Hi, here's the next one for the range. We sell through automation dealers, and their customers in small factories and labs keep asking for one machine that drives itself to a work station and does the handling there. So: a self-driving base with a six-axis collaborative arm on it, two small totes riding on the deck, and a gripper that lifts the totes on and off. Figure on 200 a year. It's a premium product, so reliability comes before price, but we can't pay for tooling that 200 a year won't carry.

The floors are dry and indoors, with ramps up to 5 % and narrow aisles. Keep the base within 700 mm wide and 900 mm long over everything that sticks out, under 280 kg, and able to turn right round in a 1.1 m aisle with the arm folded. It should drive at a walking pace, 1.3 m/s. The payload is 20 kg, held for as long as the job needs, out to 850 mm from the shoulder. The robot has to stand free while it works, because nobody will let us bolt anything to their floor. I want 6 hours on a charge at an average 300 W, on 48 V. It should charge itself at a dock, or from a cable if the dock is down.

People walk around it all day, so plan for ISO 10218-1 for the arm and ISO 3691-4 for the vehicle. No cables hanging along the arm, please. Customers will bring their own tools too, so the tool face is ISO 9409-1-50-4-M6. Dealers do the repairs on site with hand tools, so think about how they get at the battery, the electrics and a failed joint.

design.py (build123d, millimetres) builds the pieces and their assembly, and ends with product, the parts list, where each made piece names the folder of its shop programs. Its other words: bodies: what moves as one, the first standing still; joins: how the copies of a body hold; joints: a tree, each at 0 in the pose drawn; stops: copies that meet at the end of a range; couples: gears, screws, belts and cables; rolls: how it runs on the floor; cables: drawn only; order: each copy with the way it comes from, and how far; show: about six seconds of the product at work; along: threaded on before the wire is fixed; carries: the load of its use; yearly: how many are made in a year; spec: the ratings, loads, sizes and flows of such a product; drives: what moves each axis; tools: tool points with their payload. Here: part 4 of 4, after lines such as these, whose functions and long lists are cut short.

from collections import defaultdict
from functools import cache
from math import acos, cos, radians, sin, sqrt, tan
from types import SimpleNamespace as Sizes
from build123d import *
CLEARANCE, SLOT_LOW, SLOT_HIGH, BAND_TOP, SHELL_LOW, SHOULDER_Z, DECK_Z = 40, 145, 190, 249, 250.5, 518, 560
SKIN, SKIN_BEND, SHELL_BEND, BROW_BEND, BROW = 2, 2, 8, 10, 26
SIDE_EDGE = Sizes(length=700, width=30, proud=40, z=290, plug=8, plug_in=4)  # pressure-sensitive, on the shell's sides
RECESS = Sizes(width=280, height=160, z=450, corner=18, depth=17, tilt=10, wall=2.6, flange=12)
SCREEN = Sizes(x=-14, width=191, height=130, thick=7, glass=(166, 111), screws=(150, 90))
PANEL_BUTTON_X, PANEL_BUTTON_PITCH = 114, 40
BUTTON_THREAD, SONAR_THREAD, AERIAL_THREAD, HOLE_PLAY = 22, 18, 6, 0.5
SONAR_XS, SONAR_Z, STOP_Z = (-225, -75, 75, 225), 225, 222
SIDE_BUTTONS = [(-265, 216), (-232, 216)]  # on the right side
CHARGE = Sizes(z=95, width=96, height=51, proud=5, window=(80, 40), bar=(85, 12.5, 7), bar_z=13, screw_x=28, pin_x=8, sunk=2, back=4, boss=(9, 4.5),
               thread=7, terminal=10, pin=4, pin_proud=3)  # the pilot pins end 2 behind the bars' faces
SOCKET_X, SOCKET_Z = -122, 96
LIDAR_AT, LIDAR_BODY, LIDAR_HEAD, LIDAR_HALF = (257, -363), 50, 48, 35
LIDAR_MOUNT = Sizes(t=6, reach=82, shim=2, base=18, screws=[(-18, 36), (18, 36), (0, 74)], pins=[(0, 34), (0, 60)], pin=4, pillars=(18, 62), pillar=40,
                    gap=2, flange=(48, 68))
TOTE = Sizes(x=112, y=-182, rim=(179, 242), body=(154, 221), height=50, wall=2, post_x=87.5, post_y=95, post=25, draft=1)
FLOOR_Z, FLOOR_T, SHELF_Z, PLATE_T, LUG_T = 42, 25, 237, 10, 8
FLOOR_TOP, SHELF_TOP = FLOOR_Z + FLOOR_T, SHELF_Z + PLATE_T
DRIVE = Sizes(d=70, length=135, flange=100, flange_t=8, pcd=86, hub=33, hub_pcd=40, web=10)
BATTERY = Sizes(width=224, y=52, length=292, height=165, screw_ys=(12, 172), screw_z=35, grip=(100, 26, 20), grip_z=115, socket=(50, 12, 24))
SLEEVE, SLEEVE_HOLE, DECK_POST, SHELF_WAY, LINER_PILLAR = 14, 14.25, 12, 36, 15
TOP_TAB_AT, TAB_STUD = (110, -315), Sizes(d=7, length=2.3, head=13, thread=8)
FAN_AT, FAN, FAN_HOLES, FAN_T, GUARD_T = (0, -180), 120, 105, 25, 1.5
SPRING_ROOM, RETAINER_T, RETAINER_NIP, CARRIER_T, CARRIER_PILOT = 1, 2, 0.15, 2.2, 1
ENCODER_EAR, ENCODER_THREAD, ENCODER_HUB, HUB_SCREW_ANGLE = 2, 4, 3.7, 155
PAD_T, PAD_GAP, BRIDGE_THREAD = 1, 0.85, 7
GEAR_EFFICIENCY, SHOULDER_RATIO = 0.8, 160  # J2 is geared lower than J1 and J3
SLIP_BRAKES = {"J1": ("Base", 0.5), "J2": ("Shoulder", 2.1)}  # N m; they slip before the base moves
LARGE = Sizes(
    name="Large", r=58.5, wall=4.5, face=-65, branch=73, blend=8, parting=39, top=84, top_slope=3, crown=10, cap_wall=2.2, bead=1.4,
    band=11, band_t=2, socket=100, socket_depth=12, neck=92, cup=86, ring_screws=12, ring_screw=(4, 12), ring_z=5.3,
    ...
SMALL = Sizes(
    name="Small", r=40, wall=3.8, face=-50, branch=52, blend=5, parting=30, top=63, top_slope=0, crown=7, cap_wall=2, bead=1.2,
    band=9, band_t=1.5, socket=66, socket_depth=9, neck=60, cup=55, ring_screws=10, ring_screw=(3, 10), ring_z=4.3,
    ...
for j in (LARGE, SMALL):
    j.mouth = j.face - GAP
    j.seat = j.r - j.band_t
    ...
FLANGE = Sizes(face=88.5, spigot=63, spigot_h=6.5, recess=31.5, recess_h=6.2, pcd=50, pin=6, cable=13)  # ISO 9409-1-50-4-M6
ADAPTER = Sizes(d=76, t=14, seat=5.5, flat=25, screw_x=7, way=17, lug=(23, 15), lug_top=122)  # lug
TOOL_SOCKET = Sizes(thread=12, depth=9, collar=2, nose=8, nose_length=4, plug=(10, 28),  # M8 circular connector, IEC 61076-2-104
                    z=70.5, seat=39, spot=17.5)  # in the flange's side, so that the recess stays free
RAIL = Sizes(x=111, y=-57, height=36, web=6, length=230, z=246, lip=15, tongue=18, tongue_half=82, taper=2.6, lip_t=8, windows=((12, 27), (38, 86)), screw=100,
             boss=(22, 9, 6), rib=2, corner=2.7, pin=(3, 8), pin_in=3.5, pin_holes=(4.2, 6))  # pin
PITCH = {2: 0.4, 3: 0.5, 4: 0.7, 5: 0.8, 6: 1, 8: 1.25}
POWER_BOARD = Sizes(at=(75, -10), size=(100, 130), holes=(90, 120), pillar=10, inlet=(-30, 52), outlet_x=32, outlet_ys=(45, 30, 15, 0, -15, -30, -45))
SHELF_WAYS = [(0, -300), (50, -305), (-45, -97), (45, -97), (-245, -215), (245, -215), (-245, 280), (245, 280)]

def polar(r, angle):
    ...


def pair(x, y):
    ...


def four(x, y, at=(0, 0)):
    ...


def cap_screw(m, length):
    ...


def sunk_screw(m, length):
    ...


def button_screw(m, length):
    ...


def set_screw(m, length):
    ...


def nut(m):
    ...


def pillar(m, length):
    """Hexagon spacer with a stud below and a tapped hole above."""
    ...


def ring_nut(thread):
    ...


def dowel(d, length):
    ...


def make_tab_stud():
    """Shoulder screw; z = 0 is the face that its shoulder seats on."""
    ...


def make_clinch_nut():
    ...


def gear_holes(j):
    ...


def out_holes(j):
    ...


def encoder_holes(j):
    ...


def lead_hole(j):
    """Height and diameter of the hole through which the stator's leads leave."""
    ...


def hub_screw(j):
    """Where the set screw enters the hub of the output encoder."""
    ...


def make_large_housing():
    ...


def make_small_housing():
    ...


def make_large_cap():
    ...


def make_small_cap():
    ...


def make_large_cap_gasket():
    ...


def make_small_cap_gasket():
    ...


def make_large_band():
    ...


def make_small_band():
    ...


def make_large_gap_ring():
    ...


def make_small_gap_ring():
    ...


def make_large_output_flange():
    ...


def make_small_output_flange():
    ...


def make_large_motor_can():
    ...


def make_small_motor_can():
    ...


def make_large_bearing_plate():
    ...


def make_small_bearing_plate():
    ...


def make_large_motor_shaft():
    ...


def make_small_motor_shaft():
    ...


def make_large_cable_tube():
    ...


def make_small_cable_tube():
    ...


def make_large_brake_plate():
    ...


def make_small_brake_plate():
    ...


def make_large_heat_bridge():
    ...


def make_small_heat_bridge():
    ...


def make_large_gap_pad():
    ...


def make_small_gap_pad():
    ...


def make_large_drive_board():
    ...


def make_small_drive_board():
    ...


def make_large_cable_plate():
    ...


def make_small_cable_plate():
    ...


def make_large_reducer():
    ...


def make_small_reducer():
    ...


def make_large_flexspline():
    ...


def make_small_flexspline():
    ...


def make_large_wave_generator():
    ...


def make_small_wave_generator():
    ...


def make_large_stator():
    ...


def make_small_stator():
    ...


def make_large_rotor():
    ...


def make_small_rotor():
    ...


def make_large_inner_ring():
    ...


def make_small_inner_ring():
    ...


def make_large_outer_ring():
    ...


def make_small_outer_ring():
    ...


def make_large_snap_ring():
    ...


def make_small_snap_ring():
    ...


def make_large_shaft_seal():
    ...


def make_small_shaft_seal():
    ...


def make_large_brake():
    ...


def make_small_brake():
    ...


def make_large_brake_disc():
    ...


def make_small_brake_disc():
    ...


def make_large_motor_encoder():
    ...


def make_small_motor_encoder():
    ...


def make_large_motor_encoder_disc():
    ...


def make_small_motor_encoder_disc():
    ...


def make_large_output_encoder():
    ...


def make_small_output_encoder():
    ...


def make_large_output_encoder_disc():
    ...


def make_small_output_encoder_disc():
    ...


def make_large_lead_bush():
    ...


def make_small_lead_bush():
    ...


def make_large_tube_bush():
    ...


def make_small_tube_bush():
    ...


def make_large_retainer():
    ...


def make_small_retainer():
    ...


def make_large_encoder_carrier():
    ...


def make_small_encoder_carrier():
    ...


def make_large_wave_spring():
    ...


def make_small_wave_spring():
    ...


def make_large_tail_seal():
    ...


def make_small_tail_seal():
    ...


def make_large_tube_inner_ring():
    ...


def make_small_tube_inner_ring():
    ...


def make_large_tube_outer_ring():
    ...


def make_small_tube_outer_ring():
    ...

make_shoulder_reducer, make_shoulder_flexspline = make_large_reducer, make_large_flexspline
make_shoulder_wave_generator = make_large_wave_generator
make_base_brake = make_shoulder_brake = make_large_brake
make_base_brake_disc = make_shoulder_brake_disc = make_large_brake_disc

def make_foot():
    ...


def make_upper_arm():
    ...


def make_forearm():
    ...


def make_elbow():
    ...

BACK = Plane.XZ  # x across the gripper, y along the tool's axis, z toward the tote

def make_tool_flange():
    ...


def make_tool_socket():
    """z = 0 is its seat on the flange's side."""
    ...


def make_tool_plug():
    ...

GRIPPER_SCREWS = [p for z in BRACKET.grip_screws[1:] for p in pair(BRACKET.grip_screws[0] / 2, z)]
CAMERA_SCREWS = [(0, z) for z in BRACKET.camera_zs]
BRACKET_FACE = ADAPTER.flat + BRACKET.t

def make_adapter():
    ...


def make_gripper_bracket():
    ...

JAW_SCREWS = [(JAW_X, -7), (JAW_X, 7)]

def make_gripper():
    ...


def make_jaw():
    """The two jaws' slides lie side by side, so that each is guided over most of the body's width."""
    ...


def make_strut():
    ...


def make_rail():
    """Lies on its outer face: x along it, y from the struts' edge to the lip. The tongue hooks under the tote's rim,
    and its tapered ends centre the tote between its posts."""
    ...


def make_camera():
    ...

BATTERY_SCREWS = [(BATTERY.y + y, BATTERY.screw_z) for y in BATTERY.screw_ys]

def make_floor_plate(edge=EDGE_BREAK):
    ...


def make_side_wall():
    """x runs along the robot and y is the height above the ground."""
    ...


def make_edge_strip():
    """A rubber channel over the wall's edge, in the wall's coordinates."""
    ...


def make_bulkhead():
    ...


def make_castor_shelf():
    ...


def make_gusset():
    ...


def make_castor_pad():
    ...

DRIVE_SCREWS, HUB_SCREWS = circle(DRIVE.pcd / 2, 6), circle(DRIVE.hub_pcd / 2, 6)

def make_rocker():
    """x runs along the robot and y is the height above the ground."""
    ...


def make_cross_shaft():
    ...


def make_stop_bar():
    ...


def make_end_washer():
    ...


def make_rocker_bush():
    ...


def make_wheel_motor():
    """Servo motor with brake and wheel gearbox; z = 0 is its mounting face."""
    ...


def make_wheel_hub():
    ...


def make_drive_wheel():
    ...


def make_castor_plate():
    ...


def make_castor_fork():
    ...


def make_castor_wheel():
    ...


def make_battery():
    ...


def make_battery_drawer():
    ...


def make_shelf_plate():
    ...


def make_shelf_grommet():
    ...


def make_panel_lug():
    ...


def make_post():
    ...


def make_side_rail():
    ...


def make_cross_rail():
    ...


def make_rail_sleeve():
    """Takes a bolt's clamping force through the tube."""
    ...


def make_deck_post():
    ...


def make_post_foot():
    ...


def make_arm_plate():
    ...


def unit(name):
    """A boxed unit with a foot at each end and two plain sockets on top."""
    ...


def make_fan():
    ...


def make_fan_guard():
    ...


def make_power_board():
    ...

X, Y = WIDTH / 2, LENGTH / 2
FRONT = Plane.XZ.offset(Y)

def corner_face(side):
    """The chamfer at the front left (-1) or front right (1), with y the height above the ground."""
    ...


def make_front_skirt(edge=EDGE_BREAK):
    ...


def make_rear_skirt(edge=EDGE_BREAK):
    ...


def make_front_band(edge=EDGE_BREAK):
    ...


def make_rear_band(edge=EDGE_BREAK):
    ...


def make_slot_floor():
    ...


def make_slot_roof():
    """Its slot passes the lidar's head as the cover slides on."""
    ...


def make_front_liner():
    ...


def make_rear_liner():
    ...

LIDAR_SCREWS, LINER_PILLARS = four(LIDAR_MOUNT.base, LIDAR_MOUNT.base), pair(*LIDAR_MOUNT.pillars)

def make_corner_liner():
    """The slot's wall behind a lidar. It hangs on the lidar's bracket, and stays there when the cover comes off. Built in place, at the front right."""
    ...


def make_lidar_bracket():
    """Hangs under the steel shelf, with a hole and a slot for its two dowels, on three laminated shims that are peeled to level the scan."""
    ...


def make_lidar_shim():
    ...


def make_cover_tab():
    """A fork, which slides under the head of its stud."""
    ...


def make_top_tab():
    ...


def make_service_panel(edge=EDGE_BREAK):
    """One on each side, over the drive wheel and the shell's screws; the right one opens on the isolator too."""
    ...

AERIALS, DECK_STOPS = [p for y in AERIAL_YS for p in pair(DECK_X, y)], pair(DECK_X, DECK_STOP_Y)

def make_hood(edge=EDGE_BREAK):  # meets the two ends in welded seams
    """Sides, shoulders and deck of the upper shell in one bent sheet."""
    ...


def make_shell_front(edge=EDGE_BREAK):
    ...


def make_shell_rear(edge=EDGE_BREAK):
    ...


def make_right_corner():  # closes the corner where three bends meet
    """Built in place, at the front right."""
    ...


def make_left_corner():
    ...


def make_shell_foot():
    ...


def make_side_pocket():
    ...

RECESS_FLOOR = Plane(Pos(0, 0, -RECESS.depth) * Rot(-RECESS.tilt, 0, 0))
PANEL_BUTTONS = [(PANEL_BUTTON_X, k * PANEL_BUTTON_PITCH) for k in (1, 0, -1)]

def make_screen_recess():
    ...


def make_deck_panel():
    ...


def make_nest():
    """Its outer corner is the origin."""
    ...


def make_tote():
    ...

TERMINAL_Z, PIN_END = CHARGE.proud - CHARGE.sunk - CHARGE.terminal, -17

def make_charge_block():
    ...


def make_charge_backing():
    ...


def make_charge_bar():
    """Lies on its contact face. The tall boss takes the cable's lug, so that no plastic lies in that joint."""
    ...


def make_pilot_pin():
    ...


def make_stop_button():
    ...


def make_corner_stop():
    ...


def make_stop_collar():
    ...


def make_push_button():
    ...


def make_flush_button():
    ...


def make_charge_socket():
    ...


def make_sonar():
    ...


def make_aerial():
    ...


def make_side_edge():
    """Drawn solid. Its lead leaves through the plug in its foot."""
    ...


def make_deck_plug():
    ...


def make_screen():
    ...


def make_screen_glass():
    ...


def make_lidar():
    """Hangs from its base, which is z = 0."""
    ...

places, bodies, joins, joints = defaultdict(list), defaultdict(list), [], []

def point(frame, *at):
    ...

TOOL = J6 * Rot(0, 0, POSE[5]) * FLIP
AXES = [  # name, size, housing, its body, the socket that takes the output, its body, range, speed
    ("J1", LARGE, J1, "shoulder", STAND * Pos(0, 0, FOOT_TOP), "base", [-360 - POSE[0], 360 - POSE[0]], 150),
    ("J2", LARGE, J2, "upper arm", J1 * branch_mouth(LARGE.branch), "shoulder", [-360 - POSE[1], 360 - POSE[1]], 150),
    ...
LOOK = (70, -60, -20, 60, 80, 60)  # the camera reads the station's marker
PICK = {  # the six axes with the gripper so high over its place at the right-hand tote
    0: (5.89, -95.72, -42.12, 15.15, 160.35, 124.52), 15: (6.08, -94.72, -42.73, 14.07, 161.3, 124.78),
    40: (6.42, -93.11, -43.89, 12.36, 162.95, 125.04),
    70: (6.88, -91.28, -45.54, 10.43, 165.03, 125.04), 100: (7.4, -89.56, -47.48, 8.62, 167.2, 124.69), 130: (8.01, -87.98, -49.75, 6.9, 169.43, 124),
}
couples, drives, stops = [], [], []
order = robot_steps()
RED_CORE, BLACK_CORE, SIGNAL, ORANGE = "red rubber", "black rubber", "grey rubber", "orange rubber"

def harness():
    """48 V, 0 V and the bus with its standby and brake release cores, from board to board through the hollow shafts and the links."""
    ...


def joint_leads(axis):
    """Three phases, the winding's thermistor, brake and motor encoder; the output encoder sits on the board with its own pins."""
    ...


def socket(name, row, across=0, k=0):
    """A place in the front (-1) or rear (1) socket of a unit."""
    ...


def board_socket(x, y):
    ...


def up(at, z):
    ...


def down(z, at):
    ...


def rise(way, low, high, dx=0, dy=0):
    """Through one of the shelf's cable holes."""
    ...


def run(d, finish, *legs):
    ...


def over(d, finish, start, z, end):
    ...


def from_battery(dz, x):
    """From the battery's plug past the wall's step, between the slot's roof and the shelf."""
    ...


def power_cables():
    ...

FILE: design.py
def control_cables():
    outlets = [board_socket(POWER_BOARD.outlet_x, y) for y in POWER_BOARD.outlet_ys]
    safety = lambda row, across: socket("Safety controller", row, across)
    computer = lambda row, across: socket("Computer", row, across)
    panel = FRONT.location * Pos(0, RECESS.z, -SKIN) * RECESS_FLOOR.location
    screen = lambda dx: [point(panel, SCREEN.x + dx, 0, z) for z in (-14, -60)]
    laid = [over(4, SIGNAL, socket("Converter", -1, 10), 365, board_socket(*POWER_BOARD.inlet)),
            over(3, SIGNAL, outlets[0], 335, computer(1, 22)), over(3, SIGNAL, outlets[1], 368, safety(1, -24)),
            over(3, SIGNAL, outlets[2], 356, socket("Router", -1, 20)),
            run(3, SIGNAL, up(outlets[3], 440), (SCREEN.x + 4, -200, 440), screen(4)[::-1]),
            over(2, SIGNAL, outlets[4], 300, (FAN_AT[0] + FAN / 2 - 3, FAN_AT[1] + 30, SHELF_TOP + FAN_T)),
            over(3, SIGNAL, computer(1, 10), 378, socket("Arm controller", -1, 8)), over(3, SIGNAL, computer(1, -20), 335, socket("Router", -1, 0)),
            over(3, SIGNAL, computer(-1, 22), 330, socket("Inertial unit", -1)), over(3, SIGNAL, computer(-1, 10), 386, safety(-1, -24)),
            over(3, SIGNAL, computer(-1, 0), 366, socket("Wheel driver", 1, 9, 0)),
            over(3, SIGNAL, socket("Wheel driver", -1, 0, 0), 361, socket("Wheel driver", -1, 0, 1)),
            run(3, SIGNAL, up(computer(-1, -10), 448), (SCREEN.x - 4, -220, 448), screen(-4)[::-1]),
            over(3, SIGNAL, safety(1, -16), 378, socket("Arm controller", -1, 20)),
            over(3, SIGNAL, outlets[6], 384, socket("Arm controller", -1, 26)),
            over(2, SIGNAL, socket("Charge diodes", 1, 2), 358, safety(-1, 27))]
    for k in range(2):
        laid += [over(3, SIGNAL, safety(-1, -28 + 36 * k), 376 + 18 * k, socket("Wheel driver", 1, -13, k)),
                 over(2, SIGNAL, board_socket(POWER_BOARD.outlet_x + 3 * k - 1.5, POWER_BOARD.outlet_ys[6] - 2), 356, socket("Wheel driver", -1, 13, k))]
    for k in range(3):
        laid.append(run(2, SIGNAL, up(socket("Contactor", -1, (-14, 3, 14)[k], k), 222), rise(0, 222, 432 + 3 * k, 7 + 2.5 * k, -8 + 3 * k),
                        down(432 + 3 * k, safety(-1, -18 + 3 * k))))
    pilots = [[(x, -PIN_END - CHARGE.proud - Y, CHARGE.z), (x, -365, CHARGE.z), (x, -345, CHARGE.z + 8), (x, -322, CHARGE.z + 8), (x, -322, 180)]
              for x, _ in pair(CHARGE.pin_x, 0)]
    pilots.append([(SOCKET_X, 28 - Y, SOCKET_Z), (SOCKET_X, -358, SOCKET_Z), (-70, -358, 120), (-70, -322, 120), (-16, -322, 180)])
    for k, way in enumerate(pilots):
        laid.append(run(2, SIGNAL, way, rise(0, 222, 442 + 3 * k, *polar(13, (215, 305, 235)[k])), down(442 + 3 * k, safety(-1, -11 + 2 * k))))
    battery = lambda k: [*from_battery(6 + 3 * k, 190), *rise(7, 222 + 3 * k, 440 + 4 * k, -11, 3 + 3 * k)]
    laid.append(run(2, SIGNAL, battery(0), down(440, computer(1, 0))))
    for side, z, across in ((1, 360, 4), (-1, 372, 10)):  # the side edges
        end = safety(1, across)
        laid.append(run(2, SIGNAL, (side * (X - SIDE_EDGE.plug_in), 0, SIDE_EDGE.z), (side * 262, 0, SIDE_EDGE.z), (side * 262, 0, z),
                        (end[0], 0, z), down(z, end)))
    for k, (x, y) in enumerate(PANEL_BUTTONS):
        laid.append(run(3, SIGNAL, point(panel, x, y, -30 if k else -34), point(panel, x, y, -70), (x, -200, RECESS.z + y - 10),
                        down(RECESS.z + y - 10, safety(-1, -5 + 4 * k))))
    release = lambda dx: [point(panel, PANEL_BUTTONS[2][0] + dx, PANEL_BUTTONS[2][1], z) for z in (-30, -70)]
    laid += [run(3, SIGNAL, release(6), (PANEL_BUTTON_X + 6, -200, 392), down(392, board_socket(POWER_BOARD.outlet_x, POWER_BOARD.outlet_ys[6] + 2))),
             run(3, SIGNAL, release(-6), (PANEL_BUTTON_X - 6, -200, 414), down(414, socket("Arm controller", -1, 14)))]
    for k, (x, y) in enumerate(DECK_STOPS):
        laid.append(run(3, SIGNAL, (x, y, DECK_Z - 36), (x, y, 455 + 6 * k), down(455 + 6 * k, safety(1, -8 + 6 * k))))
    for k, (x, y) in enumerate(AERIALS):
        laid.append(run(3, BLACK_CORE, (x, y, DECK_Z - 12), (x, y, 470 + 5 * k), *[(x, 255, 470 + 5 * k)] * (x > 0),
                        down(470 + 5 * k, socket("Router", 1, 7 * k - 10))))
    for k, (y, z) in enumerate(SIDE_BUTTONS):
        laid.append(run(2, SIGNAL, (X - 26, y, z), (SHELF_WAYS[5][0] + 8, y, z), rise(5, z, 444 - 40 * k, 8, 10 * k - 5),
                        down(404, safety(-1, 12)) if k else battery(1)[::-1]))
    return laid


def skirt_cables(frame, stop_way, lidar_way, row):
    """One end's stop button, lidar and string of sonars."""
    at = lambda *points: [point(frame, *p) for p in points]
    corner, tail, lane = frame * corner_face(-1).location, 20 - Y, 215
    laid = [run(2, SIGNAL, at((a + 3, tail, SONAR_Z), (a + 3, tail + 12, SONAR_Z), (b - 3, tail + 12, SONAR_Z), (b - 3, tail, SONAR_Z)))
            for a, b in zip(SONAR_XS, SONAR_XS[1:])]
    first = SONAR_XS[0] - 3
    laid.append(run(2, SIGNAL, at((first, tail, SONAR_Z), (first, tail + 60, SONAR_Z)), rise(stop_way, SONAR_Z, 352, 6, 6),
                    down(352, board_socket(POWER_BOARD.outlet_x + 2 * row, POWER_BOARD.outlet_ys[5]))))
    laid.append(run(2, SIGNAL, at((first, tail, SONAR_Z - 4), (first, tail + 60, SONAR_Z - 4)), rise(stop_way, SONAR_Z - 4, 364, -6, 6),
                    down(364, socket("Computer", row, -26))))
    laid.append(run(3, SIGNAL, point(corner, 0, STOP_Z, -32), point(corner, 0, STOP_Z, -48), rise(stop_way, STOP_Z - 4, 420, -4, -4),
                    down(420, socket("Safety controller", row, 18))))
    lidar = frame * Pos(*LIDAR_AT, lane) * Rot(0, 0, 45)
    laid.append(run(4, SIGNAL, point(lidar, -4, LIDAR_BODY / 2, 2), point(lidar, -4, 92, 2), rise(lidar_way, lane + 2, 412, -8, 4),
                    down(412, socket("Safety controller", row, 24))))
    laid.append(run(4, SIGNAL, point(lidar, 4, LIDAR_BODY / 2, 2), point(lidar, 4, 84, 2), rise(lidar_way, lane + 2, 418, -2, -8),
                    down(418, socket("Router", row, -22))))
    return laid


# Supply
#   48 V battery, 40 Ah, with its own 80 A fuse; 180 of lead to the 60 A fuse; isolator; everything else hangs behind the isolator.
#   Contactors 1 and 2 in series give the drive rail. A stop button ramps all drives down; after 1 s at most the safety controller drops both,
#     and the brakes close at standstill (stop category 1).
#   Drive rail 48 V: arm controller 20 A (40 A peak), fuse 25 A; two wheel drivers 12 A (36 A peak), 20 A each. Return through the return block.
#   Charge 54.6 V, two separate inlets, each through its own blocking diode and fuse, so that neither battery nor socket can make the bars live.
#     Bars 30 A, fuse 40 A, also through contactor 3, which closes only on the dock's code on the pilot pins, and stays closed only on its voltage.
#     Socket 20 A, fuse 25 A, with no contactor: it wakes a flat battery and feeds the converter. Its pilot forbids driving.
#   24 V 10 A from the converter, which has a 10 A fuse; fused on the power board: computer, safety controller, router, screen, fan, sonars, standby.
#   Standby 24 V keeps the logic of arm controller, wheel drivers and joint boards, and all encoders, alive while the drive rail is off.
#   Each joint's board makes 24 V 1 A (brake, gates, tool) from the drive rail, and 5 V and 3.3 V from that or from standby.
#   Brake release 24 V 0.3 A: standby, through the lower grey button while it is held, feeds brakes and gates with the drive rail off or its fuse blown.
#     A joint that is then pushed, as its two encoders show, opens its brake and shorts its motor, so that it gives way slowly; one joint at a time.
# Drivers and inputs
#   J1 to J6: motor, its thermistor, brake and both encoders on the joint's own board, by joint_leads. A second thermistor lies by the transistors;
#     the board cuts its current back from 100 C there or 120 C in the winding. The motors are wound for top speed on 48 V:
#     J1 to J3 0.115 N m/A, 41 V at 4200 rpm, 20 A (42 A peak), 14 AWG PTFE, MR60 plug; wrist 0.095 N m/A, 39 V at 4800 rpm, 7 A (13 A peak), MR30.
#   The boards hang on the arm controller by 48 V and 0 V and by a bus of CAN, standby and brake release (JST GH), by harness. To J3 the pair is
#     14 AWG PTFE with XT60 (30 A, 60 A peak); from there 16 AWG with XT30 (15 A, 30 A peak), behind a 15 A fuse on J3's board. The controller
#     shares out speed so that the wrist draws 12 A (25 A peak) at most. A tube's pair stays with its joint, and gets its second plug once threaded.
#   Gripper and camera: 24 V and CAN from J6's board, through the tool socket.
#   Wheel motors: phases and brake in the orange cable, encoder in the grey one, each to its wheel driver; the drivers on the computer's bus.
#   The safety controller has a two-channel stop line (SS1, then STO) to the arm controller and each wheel driver, and reads the wheels' speed back
#     to switch the lidars' fields: a lidar's stop is a braked ramp with the rail left on, and so is a side edge's.
#     Turning is held to 0.2 m/s at the corners, so that the base stops within the side edges' give.
#   Five stop buttons, both side edges, the reset button, the arm's and the wheels' brake release buttons, the pilots and the dock's voltage go to the safety controller,
#     which feeds the three contactor coils.
#   Lidars: supply and stop outputs on the safety controller, scans to the router. Battery: on-off button, and CAN to the computer.
#   Sonars: one string at each end, fed by the power board, read by the computer. Fan: power board. Inertial unit, screen: computer. Aerials: router.
cables = (harness() + [lead for axis in AXES for lead in joint_leads(axis)] + power_cables() + control_cables()
          + skirt_cables(Location(), 4, 5, -1) + skirt_cables(Rot(0, 0, 180), 7, 6, 1))
if __name__ == "__main__":
    assembly = Compound(children=[
        *[at * make_floor_plate() for at in places["Floor plate"]],  # Floor plate
        *[at * make_side_wall() for at in places["Side wall"]],  # Side wall
        *[at * make_edge_strip() for at in places["Edge strip"]],  # Edge strip
        *[at * make_bulkhead() for at in places["Bulkhead"]],  # Bulkhead
        *[at * make_cross_shaft() for at in places["Cross shaft"]],  # Cross shaft
        *[at * make_stop_bar() for at in places["Stop bar"]],  # Stop bar
        *[at * make_castor_shelf() for at in places["Castor shelf"]],  # Castor shelf
        *[at * make_gusset() for at in places["Gusset"]],  # Gusset
        *[at * make_panel_lug() for at in places["Panel lug"]],  # Panel lug
        *[at * make_rocker() for at in places["Rocker"]],  # Rocker
        *[at * make_castor_pad() for at in places["Castor pad"]],  # Castor pad
        *[at * make_rocker_bush() for at in places["Rocker bush"]],  # Rocker bush
        *[at * make_wheel_motor() for at in places["Wheel motor"]],  # Wheel motor
        *[at * make_wheel_hub() for at in places["Wheel hub"]],  # Wheel hub
        *[at * cap_screw(6, 20) for at in places["Screw M6x20"]],  # Screw M6x20
        *[at * make_drive_wheel() for at in places["Drive wheel"]],  # Drive wheel
        *[at * make_end_washer() for at in places["End washer"]],  # End washer
        *[at * cap_screw(8, 18) for at in places["Screw M8x18"]],  # Screw M8x18
        *[at * make_castor_plate() for at in places["Castor plate"]],  # Castor plate
        *[at * make_castor_fork() for at in places["Castor fork"]],  # Castor fork
        *[at * make_castor_wheel() for at in places["Castor wheel"]],  # Castor wheel
        *[at * cap_screw(8, 14) for at in places["Screw M8x14"]],  # Screw M8x14
        *[at * unit("Converter fuse") for at in places["Converter fuse"]],  # Converter fuse
        *[at * unit("Contactor") for at in places["Contactor"]],  # Contactor
        *[at * unit("Fuse block") for at in places["Fuse block"]],  # Fuse block
        *[at * unit("Isolator") for at in places["Isolator"]],  # Isolator
        *[at * cap_screw(5, 10) for at in places["Screw M5x10"]],  # Screw M5x10
        *[at * make_battery_drawer() for at in places["Battery drawer"]],  # Battery drawer
        *[at * make_battery() for at in places["Battery"]],  # Battery
        *[at * cap_screw(6, 14) for at in places["Screw M6x14"]],  # Screw M6x14
        *[at * pillar(5, 15) for at in places["Pillar M5x15"]],  # Pillar M5x15
        *[at * make_shelf_plate() for at in places["Shelf plate"]],  # Shelf plate
        *[at * sunk_screw(6, 20) for at in places["Sunk screw M6x20"]],  # Sunk screw M6x20
        *[at * make_shelf_grommet() for at in places["Shelf grommet"]],  # Shelf grommet
        *[at * unit("Arm controller") for at in places["Arm controller"]],  # Arm controller
        *[at * unit("Computer") for at in places["Computer"]],  # Computer
        *[at * unit("Safety controller") for at in places["Safety controller"]],  # Safety controller
        *[at * unit("Wheel driver") for at in places["Wheel driver"]],  # Wheel driver
        *[at * unit("Converter") for at in places["Converter"]],  # Converter
        *[at * unit("Router") for at in places["Router"]],  # Router
        *[at * unit("Inertial unit") for at in places["Inertial unit"]],  # Inertial unit
        *[at * unit("Return block") for at in places["Return block"]],  # Return block
        *[at * unit("Drive fuses") for at in places["Drive fuses"]],  # Drive fuses
        *[at * unit("Charge fuses") for at in places["Charge fuses"]],  # Charge fuses
        *[at * unit("Charge diodes") for at in places["Charge diodes"]],  # Charge diodes
        *[at * make_fan() for at in places["Fan"]],  # Fan
        *[at * make_fan_guard() for at in places["Fan guard"]],  # Fan guard
        *[at * cap_screw(4, 35) for at in places["Screw M4x35"]],  # Screw M4x35
        *[at * pillar(3, 10) for at in places["Pillar M3x10"]],  # Pillar M3x10
        *[at * make_power_board() for at in places["Power board"]],  # Power board
        *[at * cap_screw(3, 8) for at in places["Screw M3x8"]],  # Screw M3x8
        *[at * make_side_rail() for at in places["Side rail"]],  # Side rail
        *[at * make_cross_rail() for at in places["Cross rail"]],  # Cross rail
        *[at * make_rail_sleeve() for at in places["Rail sleeve"]],  # Rail sleeve
        *[at * make_deck_post() for at in places["Deck post"]],  # Deck post
        *[at * make_post() for at in places["Post"]],  # Post
        *[at * make_post_foot() for at in places["Post foot"]],  # Post foot
        *[at * make_arm_plate() for at in places["Arm plate"]],  # Arm plate
        *[at * cap_screw(8, 55) for at in places["Screw M8x55"]],  # Screw M8x55
        *[at * dowel(8, 20) for at in places["Dowel 8x20"]],  # Dowel 8x20
        *[at * make_front_skirt() for at in places["Front skirt"]],  # Front skirt
        *[at * make_slot_floor() for at in places["Slot floor"]],  # Slot floor
        *[at * make_front_liner() for at in places["Front liner"]],  # Front liner
        *[at * make_front_band() for at in places["Front band"]],  # Front band
        *[at * make_slot_roof() for at in places["Slot roof"]],  # Slot roof
        *[at * make_lidar_bracket() for at in places["Lidar bracket"]],  # Lidar bracket
        *[at * make_lidar_shim() for at in places["Lidar shim"]],  # Lidar shim
        *[at * dowel(4, 16) for at in places["Dowel 4x16"]],  # Dowel 4x16
        *[at * pillar(3, 40) for at in places["Pillar M3x40"]],  # Pillar M3x40
        *[at * make_corner_liner() for at in places["Corner liner"]],  # Corner liner
        *[at * make_cover_tab() for at in places["Cover tab"]],  # Cover tab
        *[at * make_top_tab() for at in places["Top tab"]],  # Top tab
        *[at * make_tab_stud() for at in places["Tab stud"]],  # Tab stud
        *[at * make_sonar() for at in places["Sonar"]],  # Sonar
        *[at * ring_nut(18) for at in places["Ring nut M18"]],  # Ring nut M18
        *[at * make_stop_collar() for at in places["Stop collar"]],  # Stop collar
        *[at * make_corner_stop() for at in places["Corner stop"]],  # Corner stop
        *[at * ring_nut(22) for at in places["Ring nut M22"]],  # Ring nut M22
        *[at * make_flush_button() for at in places["Flush button"]],  # Flush button
        *[at * make_charge_socket() for at in places["Charge socket"]],  # Charge socket
        *[at * make_charge_block() for at in places["Charge block"]],  # Charge block
        *[at * make_pilot_pin() for at in places["Pilot pin"]],  # Pilot pin
        *[at * make_charge_bar() for at in places["Charge bar"]],  # Charge bar
        *[at * make_charge_backing() for at in places["Charge backing"]],  # Charge backing
        *[at * nut(4) for at in places["Nut M4"]],  # Nut M4
        *[at * cap_screw(5, 8) for at in places["Screw M5x8"]],  # Screw M5x8

        *[at * make_lidar() for at in places["Lidar"]],  # Lidar
        *[at * cap_screw(4, 10) for at in places["Screw M4x10"]],  # Screw M4x10
        *[at * make_rear_skirt() for at in places["Rear skirt"]],  # Rear skirt
        *[at * make_rear_liner() for at in places["Rear liner"]],  # Rear liner
        *[at * make_rear_band() for at in places["Rear band"]],  # Rear band
        *[at * button_screw(5, 10) for at in places["Button screw M5x10"]],  # Button screw M5x10
        *[at * button_screw(5, 8) for at in places["Button screw M5x8"]],  # Button screw M5x8
        *[at * make_hood() for at in places["Hood"]],  # Hood
        *[at * make_shell_front() for at in places["Shell front"]],  # Shell front
        *[at * make_shell_rear() for at in places["Shell rear"]],  # Shell rear
        *[at * make_left_corner() for at in places["Left corner"]],  # Left corner
        *[at * make_right_corner() for at in places["Right corner"]],  # Right corner
        *[at * make_shell_foot() for at in places["Shell foot"]],  # Shell foot
        *[at * make_clinch_nut() for at in places["Clinch nut"]],  # Clinch nut
        *[at * make_side_pocket() for at in places["Side pocket"]],  # Side pocket
        *[at * make_side_edge() for at in places["Side edge"]],  # Side edge
        *[at * make_screen_recess() for at in places["Screen recess"]],  # Screen recess
        *[at * make_screen() for at in places["Screen"]],  # Screen
        *[at * make_screen_glass() for at in places["Screen glass"]],  # Screen glass
        *[at * cap_screw(3, 6) for at in places["Screw M3x6"]],  # Screw M3x6
        *[at * make_push_button() for at in places["Push button"]],  # Push button
        *[at * make_stop_button() for at in places["Stop button"]],  # Stop button
        *[at * make_aerial() for at in places["Aerial"]],  # Aerial
        *[at * ring_nut(6) for at in places["Ring nut M6"]],  # Ring nut M6
        *[at * cap_screw(5, 16) for at in places["Screw M5x16"]],  # Screw M5x16
        *[at * make_service_panel() for at in places["Service panel"]],  # Service panel
        *[at * make_foot() for at in places["Foot"]],  # Foot
        *[at * cap_screw(8, 25) for at in places["Screw M8x25"]],  # Screw M8x25
        *[at * make_deck_panel() for at in places["Deck panel"]],  # Deck panel
        *[at * sunk_screw(5, 12) for at in places["Sunk screw M5x12"]],  # Sunk screw M5x12
        *[at * make_deck_plug() for at in places["Deck plug"]],  # Deck plug
        *[at * make_nest() for at in places["Nest"]],  # Nest
        *[at * cap_screw(4, 20) for at in places["Screw M4x20"]],  # Screw M4x20
        *[at * make_large_housing() for at in places["Large housing"]],  # Large housing
        *[at * make_large_motor_can() for at in places["Large motor can"]],  # Large motor can
        *[at * make_large_lead_bush() for at in places["Large lead bush"]],  # Large lead bush
        *[at * make_large_stator() for at in places["Large stator"]],  # Large stator
        *[at * make_large_motor_shaft() for at in places["Large motor shaft"]],  # Large motor shaft
        *[at * make_large_rotor() for at in places["Large rotor"]],  # Large rotor
        *[at * make_large_inner_ring() for at in places["Large inner ring"]],  # Large inner ring
        *[at * make_large_outer_ring() for at in places["Large outer ring"]],  # Large outer ring
        *[at * make_large_bearing_plate() for at in places["Large bearing plate"]],  # Large bearing plate
        *[at * make_large_snap_ring() for at in places["Large snap ring"]],  # Large snap ring
        *[at * make_large_shaft_seal() for at in places["Large shaft seal"]],  # Large shaft seal
        *[at * make_large_reducer() for at in places["Large reducer"]],  # Large reducer
        *[at * make_large_flexspline() for at in places["Large flexspline"]],  # Large flexspline
        *[at * make_large_wave_generator() for at in places["Large wave generator"]],  # Large wave generator
        *[at * cap_screw(5, 18) for at in places["Screw M5x18"]],  # Screw M5x18
        *[at * make_large_output_flange() for at in places["Large output flange"]],  # Large output flange
        *[at * make_large_cable_tube() for at in places["Large cable tube"]],  # Large cable tube
        *[at * make_large_tube_bush() for at in places["Large tube bush"]],  # Large tube bush
        *[at * make_large_gap_ring() for at in places["Large gap ring"]],  # Large gap ring
        *[at * make_large_brake_plate() for at in places["Large brake plate"]],  # Large brake plate
        *[at * make_large_brake() for at in places["Large brake"]],  # Large brake
        *[at * make_large_brake_disc() for at in places["Large brake disc"]],  # Large brake disc
        *[at * make_base_brake() for at in places["Base brake"]],  # Base brake
        *[at * make_base_brake_disc() for at in places["Base brake disc"]],  # Base brake disc
        *[at * make_shoulder_brake() for at in places["Shoulder brake"]],  # Shoulder brake
        *[at * make_shoulder_brake_disc() for at in places["Shoulder brake disc"]],  # Shoulder brake disc
        *[at * make_large_motor_encoder() for at in places["Large motor encoder"]],  # Large motor encoder
        *[at * make_large_motor_encoder_disc() for at in places["Large motor encoder disc"]],  # Large motor encoder disc
        *[at * cap_screw(4, 25) for at in places["Screw M4x25"]],  # Screw M4x25
        *[at * cap_screw(2, 5) for at in places["Screw M2x5"]],  # Screw M2x5
        *[at * dowel(3, 6) for at in places["Dowel 3x6"]],  # Dowel 3x6
        *[at * make_large_heat_bridge() for at in places["Large heat bridge"]],  # Large heat bridge
        *[at * make_large_gap_pad() for at in places["Large gap pad"]],  # Large gap pad
        *[at * make_small_heat_bridge() for at in places["Small heat bridge"]],  # Small heat bridge
        *[at * make_small_gap_pad() for at in places["Small gap pad"]],  # Small gap pad
        *[at * pillar(3, 25) for at in places["Pillar M3x25"]],  # Pillar M3x25
        *[at * make_large_drive_board() for at in places["Large drive board"]],  # Large drive board
        *[at * make_large_output_encoder() for at in places["Large output encoder"]],  # Large output encoder
        *[at * make_large_output_encoder_disc() for at in places["Large output encoder disc"]],  # Large output encoder disc
        *[at * set_screw(2, 3) for at in places["Set screw M2x3"]],  # Set screw M2x3
        *[at * make_shoulder_reducer() for at in places["Shoulder reducer"]],  # Shoulder reducer
        *[at * make_shoulder_flexspline() for at in places["Shoulder flexspline"]],  # Shoulder flexspline
        *[at * make_shoulder_wave_generator() for at in places["Shoulder wave generator"]],  # Shoulder wave generator
        *[at * sunk_screw(4, 12) for at in places["Sunk screw M4x12"]],  # Sunk screw M4x12
        *[at * make_large_band() for at in places["Large band"]],  # Large band
        *[at * make_upper_arm() for at in places["Upper arm"]],  # Upper arm
        *[at * make_elbow() for at in places["Elbow"]],  # Elbow
        *[at * make_forearm() for at in places["Forearm"]],  # Forearm
        *[at * sunk_screw(3, 10) for at in places["Sunk screw M3x10"]],  # Sunk screw M3x10
        *[at * make_small_band() for at in places["Small band"]],  # Small band
        *[at * make_small_housing() for at in places["Small housing"]],  # Small housing
        *[at * make_small_motor_can() for at in places["Small motor can"]],  # Small motor can
        *[at * make_small_lead_bush() for at in places["Small lead bush"]],  # Small lead bush
        *[at * make_small_stator() for at in places["Small stator"]],  # Small stator
        *[at * make_small_motor_shaft() for at in places["Small motor shaft"]],  # Small motor shaft
        *[at * make_small_rotor() for at in places["Small rotor"]],  # Small rotor
        *[at * make_small_inner_ring() for at in places["Small inner ring"]],  # Small inner ring
        *[at * make_small_outer_ring() for at in places["Small outer ring"]],  # Small outer ring
        *[at * make_small_bearing_plate() for at in places["Small bearing plate"]],  # Small bearing plate
        *[at * make_small_snap_ring() for at in places["Small snap ring"]],  # Small snap ring
        *[at * make_small_shaft_seal() for at in places["Small shaft seal"]],  # Small shaft seal
        *[at * make_small_reducer() for at in places["Small reducer"]],  # Small reducer
        *[at * make_small_flexspline() for at in places["Small flexspline"]],  # Small flexspline
        *[at * make_small_wave_generator() for at in places["Small wave generator"]],  # Small wave generator
        *[at * cap_screw(3, 14) for at in places["Screw M3x14"]],  # Screw M3x14
        *[at * make_small_output_flange() for at in places["Small output flange"]],  # Small output flange
        *[at * make_small_cable_tube() for at in places["Small cable tube"]],  # Small cable tube
        *[at * make_small_tube_bush() for at in places["Small tube bush"]],  # Small tube bush
        *[at * make_small_gap_ring() for at in places["Small gap ring"]],  # Small gap ring
        *[at * make_small_brake_plate() for at in places["Small brake plate"]],  # Small brake plate
        *[at * make_small_brake() for at in places["Small brake"]],  # Small brake
        *[at * make_small_brake_disc() for at in places["Small brake disc"]],  # Small brake disc
        *[at * make_small_motor_encoder() for at in places["Small motor encoder"]],  # Small motor encoder
        *[at * make_small_motor_encoder_disc() for at in places["Small motor encoder disc"]],  # Small motor encoder disc
        *[at * cap_screw(3, 20) for at in places["Screw M3x20"]],  # Screw M3x20
        *[at * pillar(3, 18) for at in places["Pillar M3x18"]],  # Pillar M3x18
        *[at * make_small_drive_board() for at in places["Small drive board"]],  # Small drive board
        *[at * make_small_output_encoder() for at in places["Small output encoder"]],  # Small output encoder
        *[at * make_small_output_encoder_disc() for at in places["Small output encoder disc"]],  # Small output encoder disc
        *[at * make_tool_flange() for at in places["Tool flange"]],  # Tool flange
        *[at * make_large_cable_plate() for at in places["Large cable plate"]],  # Large cable plate
        *[at * make_large_cap_gasket() for at in places["Large cap gasket"]],  # Large cap gasket
        *[at * make_large_cap() for at in places["Large cap"]],  # Large cap
        *[at * make_small_cable_plate() for at in places["Small cable plate"]],  # Small cable plate
        *[at * make_small_cap_gasket() for at in places["Small cap gasket"]],  # Small cap gasket
        *[at * make_small_cap() for at in places["Small cap"]],  # Small cap
        *[at * make_large_retainer() for at in places["Large retainer"]],  # Large retainer
        *[at * make_large_wave_spring() for at in places["Large wave spring"]],  # Large wave spring
        *[at * make_large_tail_seal() for at in places["Large tail seal"]],  # Large tail seal
        *[at * make_large_encoder_carrier() for at in places["Large encoder carrier"]],  # Large encoder carrier
        *[at * make_large_tube_inner_ring() for at in places["Large tube inner ring"]],  # Large tube inner ring
        *[at * make_large_tube_outer_ring() for at in places["Large tube outer ring"]],  # Large tube outer ring
        *[at * make_small_retainer() for at in places["Small retainer"]],  # Small retainer
        *[at * make_small_wave_spring() for at in places["Small wave spring"]],  # Small wave spring
        *[at * make_small_tail_seal() for at in places["Small tail seal"]],  # Small tail seal
        *[at * make_small_encoder_carrier() for at in places["Small encoder carrier"]],  # Small encoder carrier
        *[at * make_small_tube_inner_ring() for at in places["Small tube inner ring"]],  # Small tube inner ring
        *[at * make_small_tube_outer_ring() for at in places["Small tube outer ring"]],  # Small tube outer ring
        *[at * dowel(3, 10) for at in places["Dowel 3x10"]],  # Dowel 3x10
        *[at * dowel(3, 8) for at in places["Dowel 3x8"]],  # Dowel 3x8
        *[at * dowel(4, 10) for at in places["Dowel 4x10"]],  # Dowel 4x10
        *[at * cap_screw(2, 10) for at in places["Screw M2x10"]],  # Screw M2x10
        *[at * make_tool_socket() for at in places["Tool socket"]],  # Tool socket
        *[at * dowel(6, 12) for at in places["Dowel 6x12"]],  # Dowel 6x12
        *[at * make_adapter() for at in places["Adapter"]],  # Adapter
        *[at * cap_screw(6, 12) for at in places["Screw M6x12"]],  # Screw M6x12
        *[at * make_gripper_bracket() for at in places["Gripper bracket"]],  # Gripper bracket
        *[at * make_camera() for at in places["Camera"]],  # Camera
        *[at * make_gripper() for at in places["Gripper"]],  # Gripper
        *[at * make_jaw() for at in places["Jaw"]],  # Jaw
        *[at * make_strut() for at in places["Strut"]],  # Strut
        *[at * make_rail() for at in places["Rail"]],  # Rail
        *[at * sunk_screw(4, 14) for at in places["Sunk screw M4x14"]],  # Sunk screw M4x14
        *[at * make_tool_plug() for at in places["Tool plug"]],  # Tool plug
        *[at * sunk_screw(3, 16) for at in places["Sunk screw M3x16"]],  # Sunk screw M3x16
        *[at * cap_screw(4, 18) for at in places["Screw M4x18"]],  # Screw M4x18
        *[at * cap_screw(5, 20) for at in places["Screw M5x20"]],  # Screw M5x20
        *[at * make_tote() for at in places["Tote"]],  # Tote
    ])

WHITE, RED, DARK, BLACK = "#f4f4f4 paint", "#d0453e plastic", "#505050 paint", "#1c1c1c plastic"
STANDARDS = {"Screw": "ISO4762", "Sunk screw": "ISO10642", "Button screw": "ISO7380", "Set screw": "ISO4026", "Nut": "ISO4032", "Dowel": "ISO2338"}
STEEL, ALUMINIUM, SHEET, CASTING = "mild steel S235", "aluminium 6061-T6", "aluminium 5052-H32", "aluminium A356"


def made(name, material, finish, **more):
    return {name: {"folder": name.lower().replace(" ", "_"), "material": material, "finish": finish, **more}}


def bought(name, sold_as, finish, grams, material=None, threads=None):
    return {name: {"bought": sold_as, "finish": finish, "grams": grams, **({"material": material} if material else {}),
                   **({"threads": threads} if threads else {})}}


def tapped(m, holes, z0, z1, on=Plane.XY):
    return [{"male": False, "d": m, "pitch": PITCH[m], "from": point(on.location, x, y, z0), "to": point(on.location, x, y, z1)} for x, y in holes]


def stud(d, pitch, length, male=True):
    return [{"male": male, "d": d, "pitch": pitch, "from": [0, 0, 0], "to": [0, 0, length]}]


def gear_pieces(name, j, ratio, grams):
    sold_as = (f"hollow strain wave reducer size {j.gear_size}, {ratio}:1, high torque, built to order with a sealed crossed roller bearing ground into "
               f"case and hub: {j.rollers} rollers of {j.roller} on a {j.roller_pcd} circle, " + "C %d kN, C0 %d kN" % j.roller_kn)
    face, rim = j.gear_z[0], j.gear_z[3]
    return (bought(f"{name} reducer", sold_as, "steel", grams[0], "steel", tapped(j.gear_screw[0], gear_holes(j), rim, rim - j.gear_thread))
            | bought(f"{name} flexspline", sold_as, "steel", grams[1], "steel", tapped(j.out_screw[0], out_holes(j), face, face + j.out_thread))
            | bought(f"{name} wave generator", sold_as, "steel", grams[2], "steel"))


def brake_pieces(name, torque, j, grams):
    sold_as = f"spring-applied brake 24 V, {torque} N m, {j.brake[0]} x {j.brake[1]}"
    return (bought(f"{name} brake", sold_as, "zinc steel", grams[0], "steel",
                   tapped(2, encoder_holes(j), j.brake[1], j.brake[1] - ENCODER_THREAD))
            | bought(f"{name} brake disc", sold_as, "blackened steel", grams[1], "steel"))


def joint_pieces(j, bearing, tube_bearing, grams):
    size = j.name
    motor = "frameless brushless motor %d mm, 48 V, %d A, %g N m rated, %g N m peak" % (j.stator[0], j.motor_amps, *j.motor_torque)
    disc_name = f"hollow incremental encoder {j.encoder[0]} mm, 5 V"
    sensor_name = f"hollow absolute encoder {j.sensor[0]} mm, 19 bit, multi-turn without battery, 5 V, hub with set screw"
    return (made(f"{size} housing", CASTING, WHITE) | made(f"{size} cap", "ABS", RED) | made(f"{size} cap gasket", "foam", "dark grey rubber")
            | made(f"{size} band", "silicone", "#f0f0f0 rubber") | made(f"{size} gap ring", "acetal (POM)", BLACK)
            | made(f"{size} output flange", "aluminium 7075-T6", "aluminium")
            | made(f"{size} motor can", ALUMINIUM, "aluminium") | made(f"{size} bearing plate", ALUMINIUM, "aluminium")
            | made(f"{size} motor shaft", "alloy steel 42CrMo4", "steel")
            | made(f"{size} cable tube", "stainless steel 304", "stainless steel") | made(f"{size} brake plate", STEEL, "zinc steel")
            | made(f"{size} cable plate", "acetal (POM)", "grey plastic")
            | made(f"{size} drive board", "FR4", "green") | made(f"{size} heat bridge", ALUMINIUM, "aluminium")
            | bought(f"{size} gap pad", f"soft insulating thermal gap pad {PAD_T} mm, 3 W/mK, self-adhesive, die cut", "#7fa8d0 rubber",
                     round(j.bridge.half / 20, 1), "silicone")
            | made(f"{size} retainer", STEEL, "zinc steel") | made(f"{size} encoder carrier", ALUMINIUM, "aluminium")
            | bought(f"{size} tube inner ring", tube_bearing, "steel", 1.5, "steel") | bought(f"{size} tube outer ring", tube_bearing, "steel", 2, "steel")
            | {f"{size} wave spring": {"bought": f"wave spring washer for a {j.bearing[1]} mm bearing, 2.5 free, 40 N at {SPRING_ROOM}",
                                       "finish": "blackened steel", "material": "spring steel", "grams": grams[4], "flexible": True}}
            | bought(f"{size} tail seal", "radial shaft seal %d x %d x %d NBR" % j.tail_seal, "black rubber", 2, "rubber NBR")
            | bought(f"{size} stator", motor, "copper", grams[0], "steel") | bought(f"{size} rotor", motor, "blackened steel", grams[1], "steel")
            | {f"{size} inner ring": {"bought": bearing}, f"{size} outer ring": {"bought": bearing}}
            | {f"{size} snap ring": {"bought": f"snap ring WR{j.bearing[0]} for a {j.bearing[0]} mm shaft", "finish": "blackened steel",
                                     "material": "spring steel", "grams": round(j.snap_groove / 18, 1), "flexible": True}}
            | bought(f"{size} shaft seal", f"radial shaft seal {j.bearing[0]} x {j.seal[0]} x {j.seal[1]} NBR", "black rubber", 2, "rubber NBR")
            | bought(f"{size} lead bush", f"PVC cable bush {lead_hole(j)[1]} mm", BLACK, 0.1)
            | bought(f"{size} tube bush", f"slit PVC cable bush {j.tube - 2} mm", BLACK, 0.3)
            | brake_pieces(size, j.brake_torque, j, grams[2:4])
            | bought(f"{size} motor encoder", disc_name, BLACK, 15) | bought(f"{size} motor encoder disc", disc_name, "steel", grams[5], "steel")
            | bought(f"{size} output encoder", sensor_name, BLACK, 8)
            | bought(f"{size} output encoder disc", sensor_name, "steel", j.tube / 2, "steel",
                     tapped(2, [(0, 0)], 0, -3, Plane(hub_screw(j)))))


def fasteners():
    listed = {}
    for name in places:
        kind, _, size = name.rpartition(" ")
        if kind in STANDARDS:
            listed[name] = {"bought": f"{STANDARDS[kind]} {size}"}
        elif kind == "Pillar":
            m, length = map(int, size[1:].split("x"))
            listed |= bought(name, f"hexagon spacer, male-female, {size}", "zinc steel", round(m * m * length / 50, 1), "steel",
                             stud(m, PITCH[m], -2 * m) + tapped(m, [(0, 0)], length, length - 2.5 * m))
        elif kind == "Ring nut":
            listed |= bought(name, f"panel ring nut {size}x1", "nickel", int(size[1:]) / 4, "brass", stud(int(size[1:]), 1, 4, False))
    return listed


WHEEL_DRIVE = "servo gear motor 48 V 400 W with brake, encoder and 18:1 planetary wheel gearbox"
ELECTRIC_GRIPPER = "parallel gripper with servo motor 24 V 12 W, 140 N, stroke 20, self-locking, long roller guides"
SWIVEL_CASTOR, TOUCH_SCREEN = "swivel castor 75 x 40, plate 100 x 85, polyurethane, 250 kg", "touch screen 8 inch 24 V"
pieces = (
    joint_pieces(LARGE, "BEARING 6805", "sealed thin ball bearing 6702, 15 x 21 x 4", (580, 130, 350, 50, 0.4, 10))
    | joint_pieces(SMALL, "BEARING 6803", "sealed thin ball bearing 6701, 12 x 18 x 4", (140, 35, 110, 18, 0.2, 6))
    | gear_pieces("Large", LARGE, LARGE.ratio, (1220, 480, 350)) | gear_pieces("Shoulder", LARGE, SHOULDER_RATIO, (1220, 480, 350))
    | gear_pieces("Small", SMALL, SMALL.ratio, (410, 140, 85))
    | brake_pieces(*SLIP_BRAKES["J1"], LARGE, (350, 50)) | brake_pieces(*SLIP_BRAKES["J2"], LARGE, (350, 50))
    | made("Foot", ALUMINIUM, "#c8c8c8 paint") | made("Upper arm", CASTING, WHITE) | made("Elbow", CASTING, WHITE) | made("Forearm", CASTING, WHITE)
    | made("Tool flange", ALUMINIUM, "aluminium") | made("Adapter", ALUMINIUM, "aluminium") | made("Gripper bracket", ALUMINIUM, "aluminium")
    | made("Strut", ALUMINIUM, "aluminium") | made("Rail", ALUMINIUM, "aluminium")
    | bought("Tool socket", "M8 panel socket, 4 poles, keyed, 24 V 3 A, body M12x1", "nickel", 9, "brass",
             stud(TOOL_SOCKET.thread, 1, -TOOL_SOCKET.depth) + stud(TOOL_SOCKET.nose, 1, TOOL_SOCKET.collar + TOOL_SOCKET.nose_length))
    | bought("Tool plug", "M8 plug, 4 poles, keyed, 24 V 3 A, with two leads", BLACK, 6,
             threads=stud(TOOL_SOCKET.nose, 1, TOOL_SOCKET.nose_length + 0.5, False))
    | bought("Gripper", ELECTRIC_GRIPPER, "aluminium", 420, "aluminium", tapped(4, GRIPPER_SCREWS, BRACKET_FACE, BRACKET_FACE + 8, BACK))
    | bought("Jaw", ELECTRIC_GRIPPER, "steel", 60, "steel", tapped(4, [(0, RAIL.z + y) for _, y in JAW_SCREWS], 7, -7, BACK))
    | bought("Camera", "smart camera 24 V 4 W with lens and ring light", "aluminium", 110, "aluminium",
             tapped(3, CAMERA_SCREWS, ADAPTER.flat, ADAPTER.flat - 6, BACK))
    | {name: entry for piece in ("Floor plate", "Side wall", "Bulkhead", "Castor shelf", "Gusset", "Castor pad", "Rocker", "Shelf plate",
                                 "Rail sleeve",
                                 "Panel lug", "Post", "Side rail", "Cross rail", "Post foot", "Deck post", "Battery drawer")
       for name, entry in made(piece, STEEL, DARK).items()}
    | made("Cross shaft", "structural steel S355", DARK) | made("Stop bar", "structural steel S355", DARK)
    | made("End washer", STEEL, "zinc steel") | made("Arm plate", STEEL, "zinc steel")
    | made("Power board", "FR4", "green")
    | {name: entry for piece in ("Front skirt", "Rear skirt", "Front band", "Rear band", "Slot roof", "Cover tab", "Top tab",
                                 "Service panel", "Hood", "Shell front", "Shell rear", "Shell foot")
       for name, entry in made(piece, SHEET, WHITE).items()}
    | made("Slot floor", SHEET, "#707070 paint") | made("Front liner", SHEET, "#c4c4c4 paint") | made("Rear liner", SHEET, "#c4c4c4 paint")
    | made("Corner liner", SHEET, "#c4c4c4 paint") | made("Lidar bracket", ALUMINIUM, "aluminium")
    | made("Deck panel", ALUMINIUM, "#d8d8d8 paint")
    | made("Left corner", "resin", WHITE) | made("Right corner", "resin", WHITE)
    | made("Side pocket", "ABS", "#f4f4f4 plastic") | made("Screen recess", "ABS", "#8c8c8c plastic") | made("Tote", "PP", "#ececec plastic")
    | made("Nest", "acetal (POM)", "#303030 plastic")
    | made("Charge block", "acetal (POM)", "#404040 plastic") | made("Charge backing", "acetal (POM)", BLACK)
    | made("Charge bar", "brass C360", "nickel")
    | bought("Wheel motor", WHEEL_DRIVE, "black paint", 3900, "aluminium")
    | bought("Wheel hub", WHEEL_DRIVE, "steel", 400, "steel", tapped(6, HUB_SCREWS, DRIVE.hub, DRIVE.hub - 12))
    | bought("Drive wheel", "drive wheel 180 x 50, treaded polyurethane on aluminium", "black rubber", 1700, "aluminium")
    | bought("Rocker bush", "flanged bronze bush 25 x 30 x 11.5", "bronze", 30, "phosphor bronze")
    | bought("Castor plate", SWIVEL_CASTOR, "zinc steel", 400, "steel") | bought("Castor fork", SWIVEL_CASTOR, "zinc steel", 400, "steel")
    | bought("Castor wheel", SWIVEL_CASTOR, "#b86a1e plastic", 290)
    | bought("Battery", "lithium iron phosphate battery 48 V 40 Ah with protection, terminal fuse 80 A, thermistors, on-off input and CAN", "#2a4a80 paint", 22000,
             "steel",
             tapped(5, BATTERY_SCREWS, BATTERY.width / 2, BATTERY.width / 2 - 10, Plane.YZ)
             + tapped(5, BATTERY_SCREWS, -BATTERY.width / 2, 10 - BATTERY.width / 2, Plane.YZ))
    | bought("Arm controller", "robot arm controller 48 V 20 A, 40 A peak, with brake chopper, SS1, STO and brake release inputs and 24 V logic supply", "black paint", 3500)
    | bought("Computer", "fanless industrial computer 24 V 40 W", "aluminium", 1800)
    | bought("Safety controller", "safety controller 24 V, two-channel inputs, speed monitor, delayed relay outputs", "yellow plastic", 500)
    | bought("Wheel driver", "servo driver 48 V 12 A, 36 A peak, with brake and encoder outputs, SS1 and STO inputs and 24 V logic supply", "black paint", 650)
    | bought("Converter", "DC-DC converter 48 V to 24 V 10 A", "aluminium", 600)
    | bought("Router", "5G and Wi-Fi router 24 V 10 W", "black paint", 400)
    | bought("Return block", "distribution block 0 V 125 A", "#2a4a80 plastic", 150)
    | bought("Inertial unit", "inertial measurement unit 24 V", "orange paint", 60)
    | bought("Contactor", "contactor 48 V 100 A with pre-charge, coil 24 V", BLACK, 400)
    | bought("Fuse block", "fuse holder with fuse 60 A 58 V", BLACK, 90)
    | bought("Drive fuses", "three-way holder with fuses 25 A, 20 A and 20 A 58 V", BLACK, 110)
    | bought("Charge fuses", "two-way holder with fuses 40 A and 25 A 58 V", BLACK, 90)
    | bought("Charge diodes", "two-way ideal diode module 80 V 40 A with voltage sense output", "aluminium", 180)
    | bought("Tab stud", "shoulder screw M5x8, shoulder 7 x 2.3, low head", "zinc steel", 5, "steel", stud(5, PITCH[5], -TAB_STUD.thread))
    | bought("Converter fuse", "holder with fuse 10 A 58 V", BLACK, 30)
    | bought("Shelf grommet", f"rubber grommet {SHELF_WAY} x {PLATE_T}", "black rubber", 3, "rubber EPDM")
    | bought("Edge strip", f"self-adhesive rubber edge channel for {PLATE_T} mm plate", "black rubber", 2, "rubber EPDM")
    | bought("Isolator", "battery isolator switch 48 V 150 A", "red plastic", 250)
    | bought("Fan", "fan 120 mm 24 V 4 W", BLACK, 160) | bought("Fan guard", "finger guard 120 mm", "nickel", 35, "steel")
    | bought("Lidar", "safety lidar 270 degrees 24 V", BLACK, 150, threads=tapped(3, LIDAR_SCREWS, 0, -6))
    | bought("Lidar shim", f"laminated shim washer 5.5 x 12 x {LIDAR_MOUNT.shim}, in layers of 0.05", "stainless steel", 1.4, "stainless steel 304")
    | bought("Screen", TOUCH_SCREEN, "#2c2c2c plastic", 380,
             threads=tapped(3, four(SCREEN.screws[0] / 2, SCREEN.screws[1] / 2), 0, SCREEN.thick - 2))
    | bought("Screen glass", TOUCH_SCREEN, "#5c5c5c plastic", 50)
    | bought("Sonar", "ultrasonic sensor M18 24 V", "#dcdcdc plastic", 20, threads=stud(SONAR_THREAD, 1, -19))
    | bought("Aerial", "rod antenna with bulkhead socket", "#b4b4b4 plastic", 15, threads=stud(AERIAL_THREAD, 1, -11))
    | bought("Stop button", "emergency stop button 22 mm, tall, two channels, 24 V", "#dc3838 plastic", 35, threads=stud(BUTTON_THREAD, 1, -35))
    | bought("Corner stop", "emergency stop button 22 mm, low, two channels, 24 V", "#dc3838 plastic", 30, threads=stud(BUTTON_THREAD, 1, -33))
    | bought("Stop collar", "legend ring for a 22 mm button", BLACK, 1)
    | bought("Push button", "push button 22 mm 24 V", "#a8a8a8 plastic", 25, threads=stud(BUTTON_THREAD, 1, -29))
    | bought("Flush button", "flush push button 22 mm 24 V", "stainless steel", 30, threads=stud(BUTTON_THREAD, 1, -25))
    | bought("Charge socket", "charging socket 22 mm 58 V 20 A with pilot contact and cap", "#3c3c3c plastic", 40,
             threads=stud(BUTTON_THREAD, 1, -27))
    | bought("Pilot pin", "spring contact pin with M4 shank", "nickel", 2, "brass", stud(CHARGE.pin, PITCH[CHARGE.pin], PIN_END))
    | bought("Deck plug", "blanking plug 40 mm", "black rubber", 8, "rubber EPDM")
    | bought("Side edge", "pressure-sensitive safety edge 30 x 40, 700 long, 20 overtravel, with end resistor, lead and self-adhesive foot", "black rubber", 500,
             "rubber EPDM")
    | {"Clinch nut": {"bought": "CLINCH M5"}} | fasteners()
)


def arm_at(angles):
    return {axis[0]: angle for axis, angle in zip(AXES, angles)}


GRIP = RAIL.x - RAIL.lip - TOTE.post_x  # the lips press on the tote's posts, and the tongues lie under its rim
show = [{"move": {"roll": 600, **arm_at(LOOK)}, "seconds": 1.8}, {"move": arm_at(PICK[100]), "seconds": 1.3},
        *[{"move": arm_at(PICK[height]), "seconds": 0.2, "steady": True} for height in (70, 40, 15, 0)],
        {"move": {"left jaw": GRIP, "right jaw": GRIP}, "seconds": 0.4},
        *[{"move": {**arm_at(PICK[height]), "tote": height}, "seconds": 0.2, "steady": True} for height in (15, 40, 70, 100, 130)],
        {"move": {"roll": 1000}, "seconds": 1.1}]

product = {
    "name": "Mobile manipulator with a six-axis collaborative arm",
    "yearly": 200,
    "pieces": pieces,
    "bodies": dict(bodies),
    "joins": joins,
    "joints": joints,
    "stops": stops,
    "couples": couples,
    "drives": drives,
    # J2 bears 20 kg for good to 950 from its axis. Stretched further, to 322 N m, it is under its peak and its brake, and the controller limits the time.
    # The parked base holds 620 N m to the rear, 530 to the side, 460 to the front and 100 to 240 N m in yaw. So the controller ramps J2 with 400 N m
    # and J1 with 80 N m at most, in stops too, and moves 20 kg at 1 m/s, downward at 0.5
    "tools": [{"on": "Gripper-1", "at": point(TOOL, 0, RAIL.y - RAIL.height + RAIL.lip_t, RAIL.z), "payload_kg": 20}],
    "rolls": {"along": [0, -1, 0], "wheels": [["left wheel", "Drive wheel-1"], ["right wheel", "Drive wheel-2"],
                                              ["front left castor", "Castor wheel-1"], ["rear left castor", "Castor wheel-2"],
                                              ["front right castor", "Castor wheel-3"], ["rear right castor", "Castor wheel-4"]]},
    "cables": cables,
    "order": order,
    "show": show,
    "carries": [{"on": ["Tote-1"], "newtons": 200}, {"on": ["Tote-2"], "newtons": 200}],
    "spec": {"grams": 250000, "volts": 48, "watts": 300, "run_hours": 6, "mates": [["Tool flange-1", f"PCD {FLANGE.pcd}"]]},
}
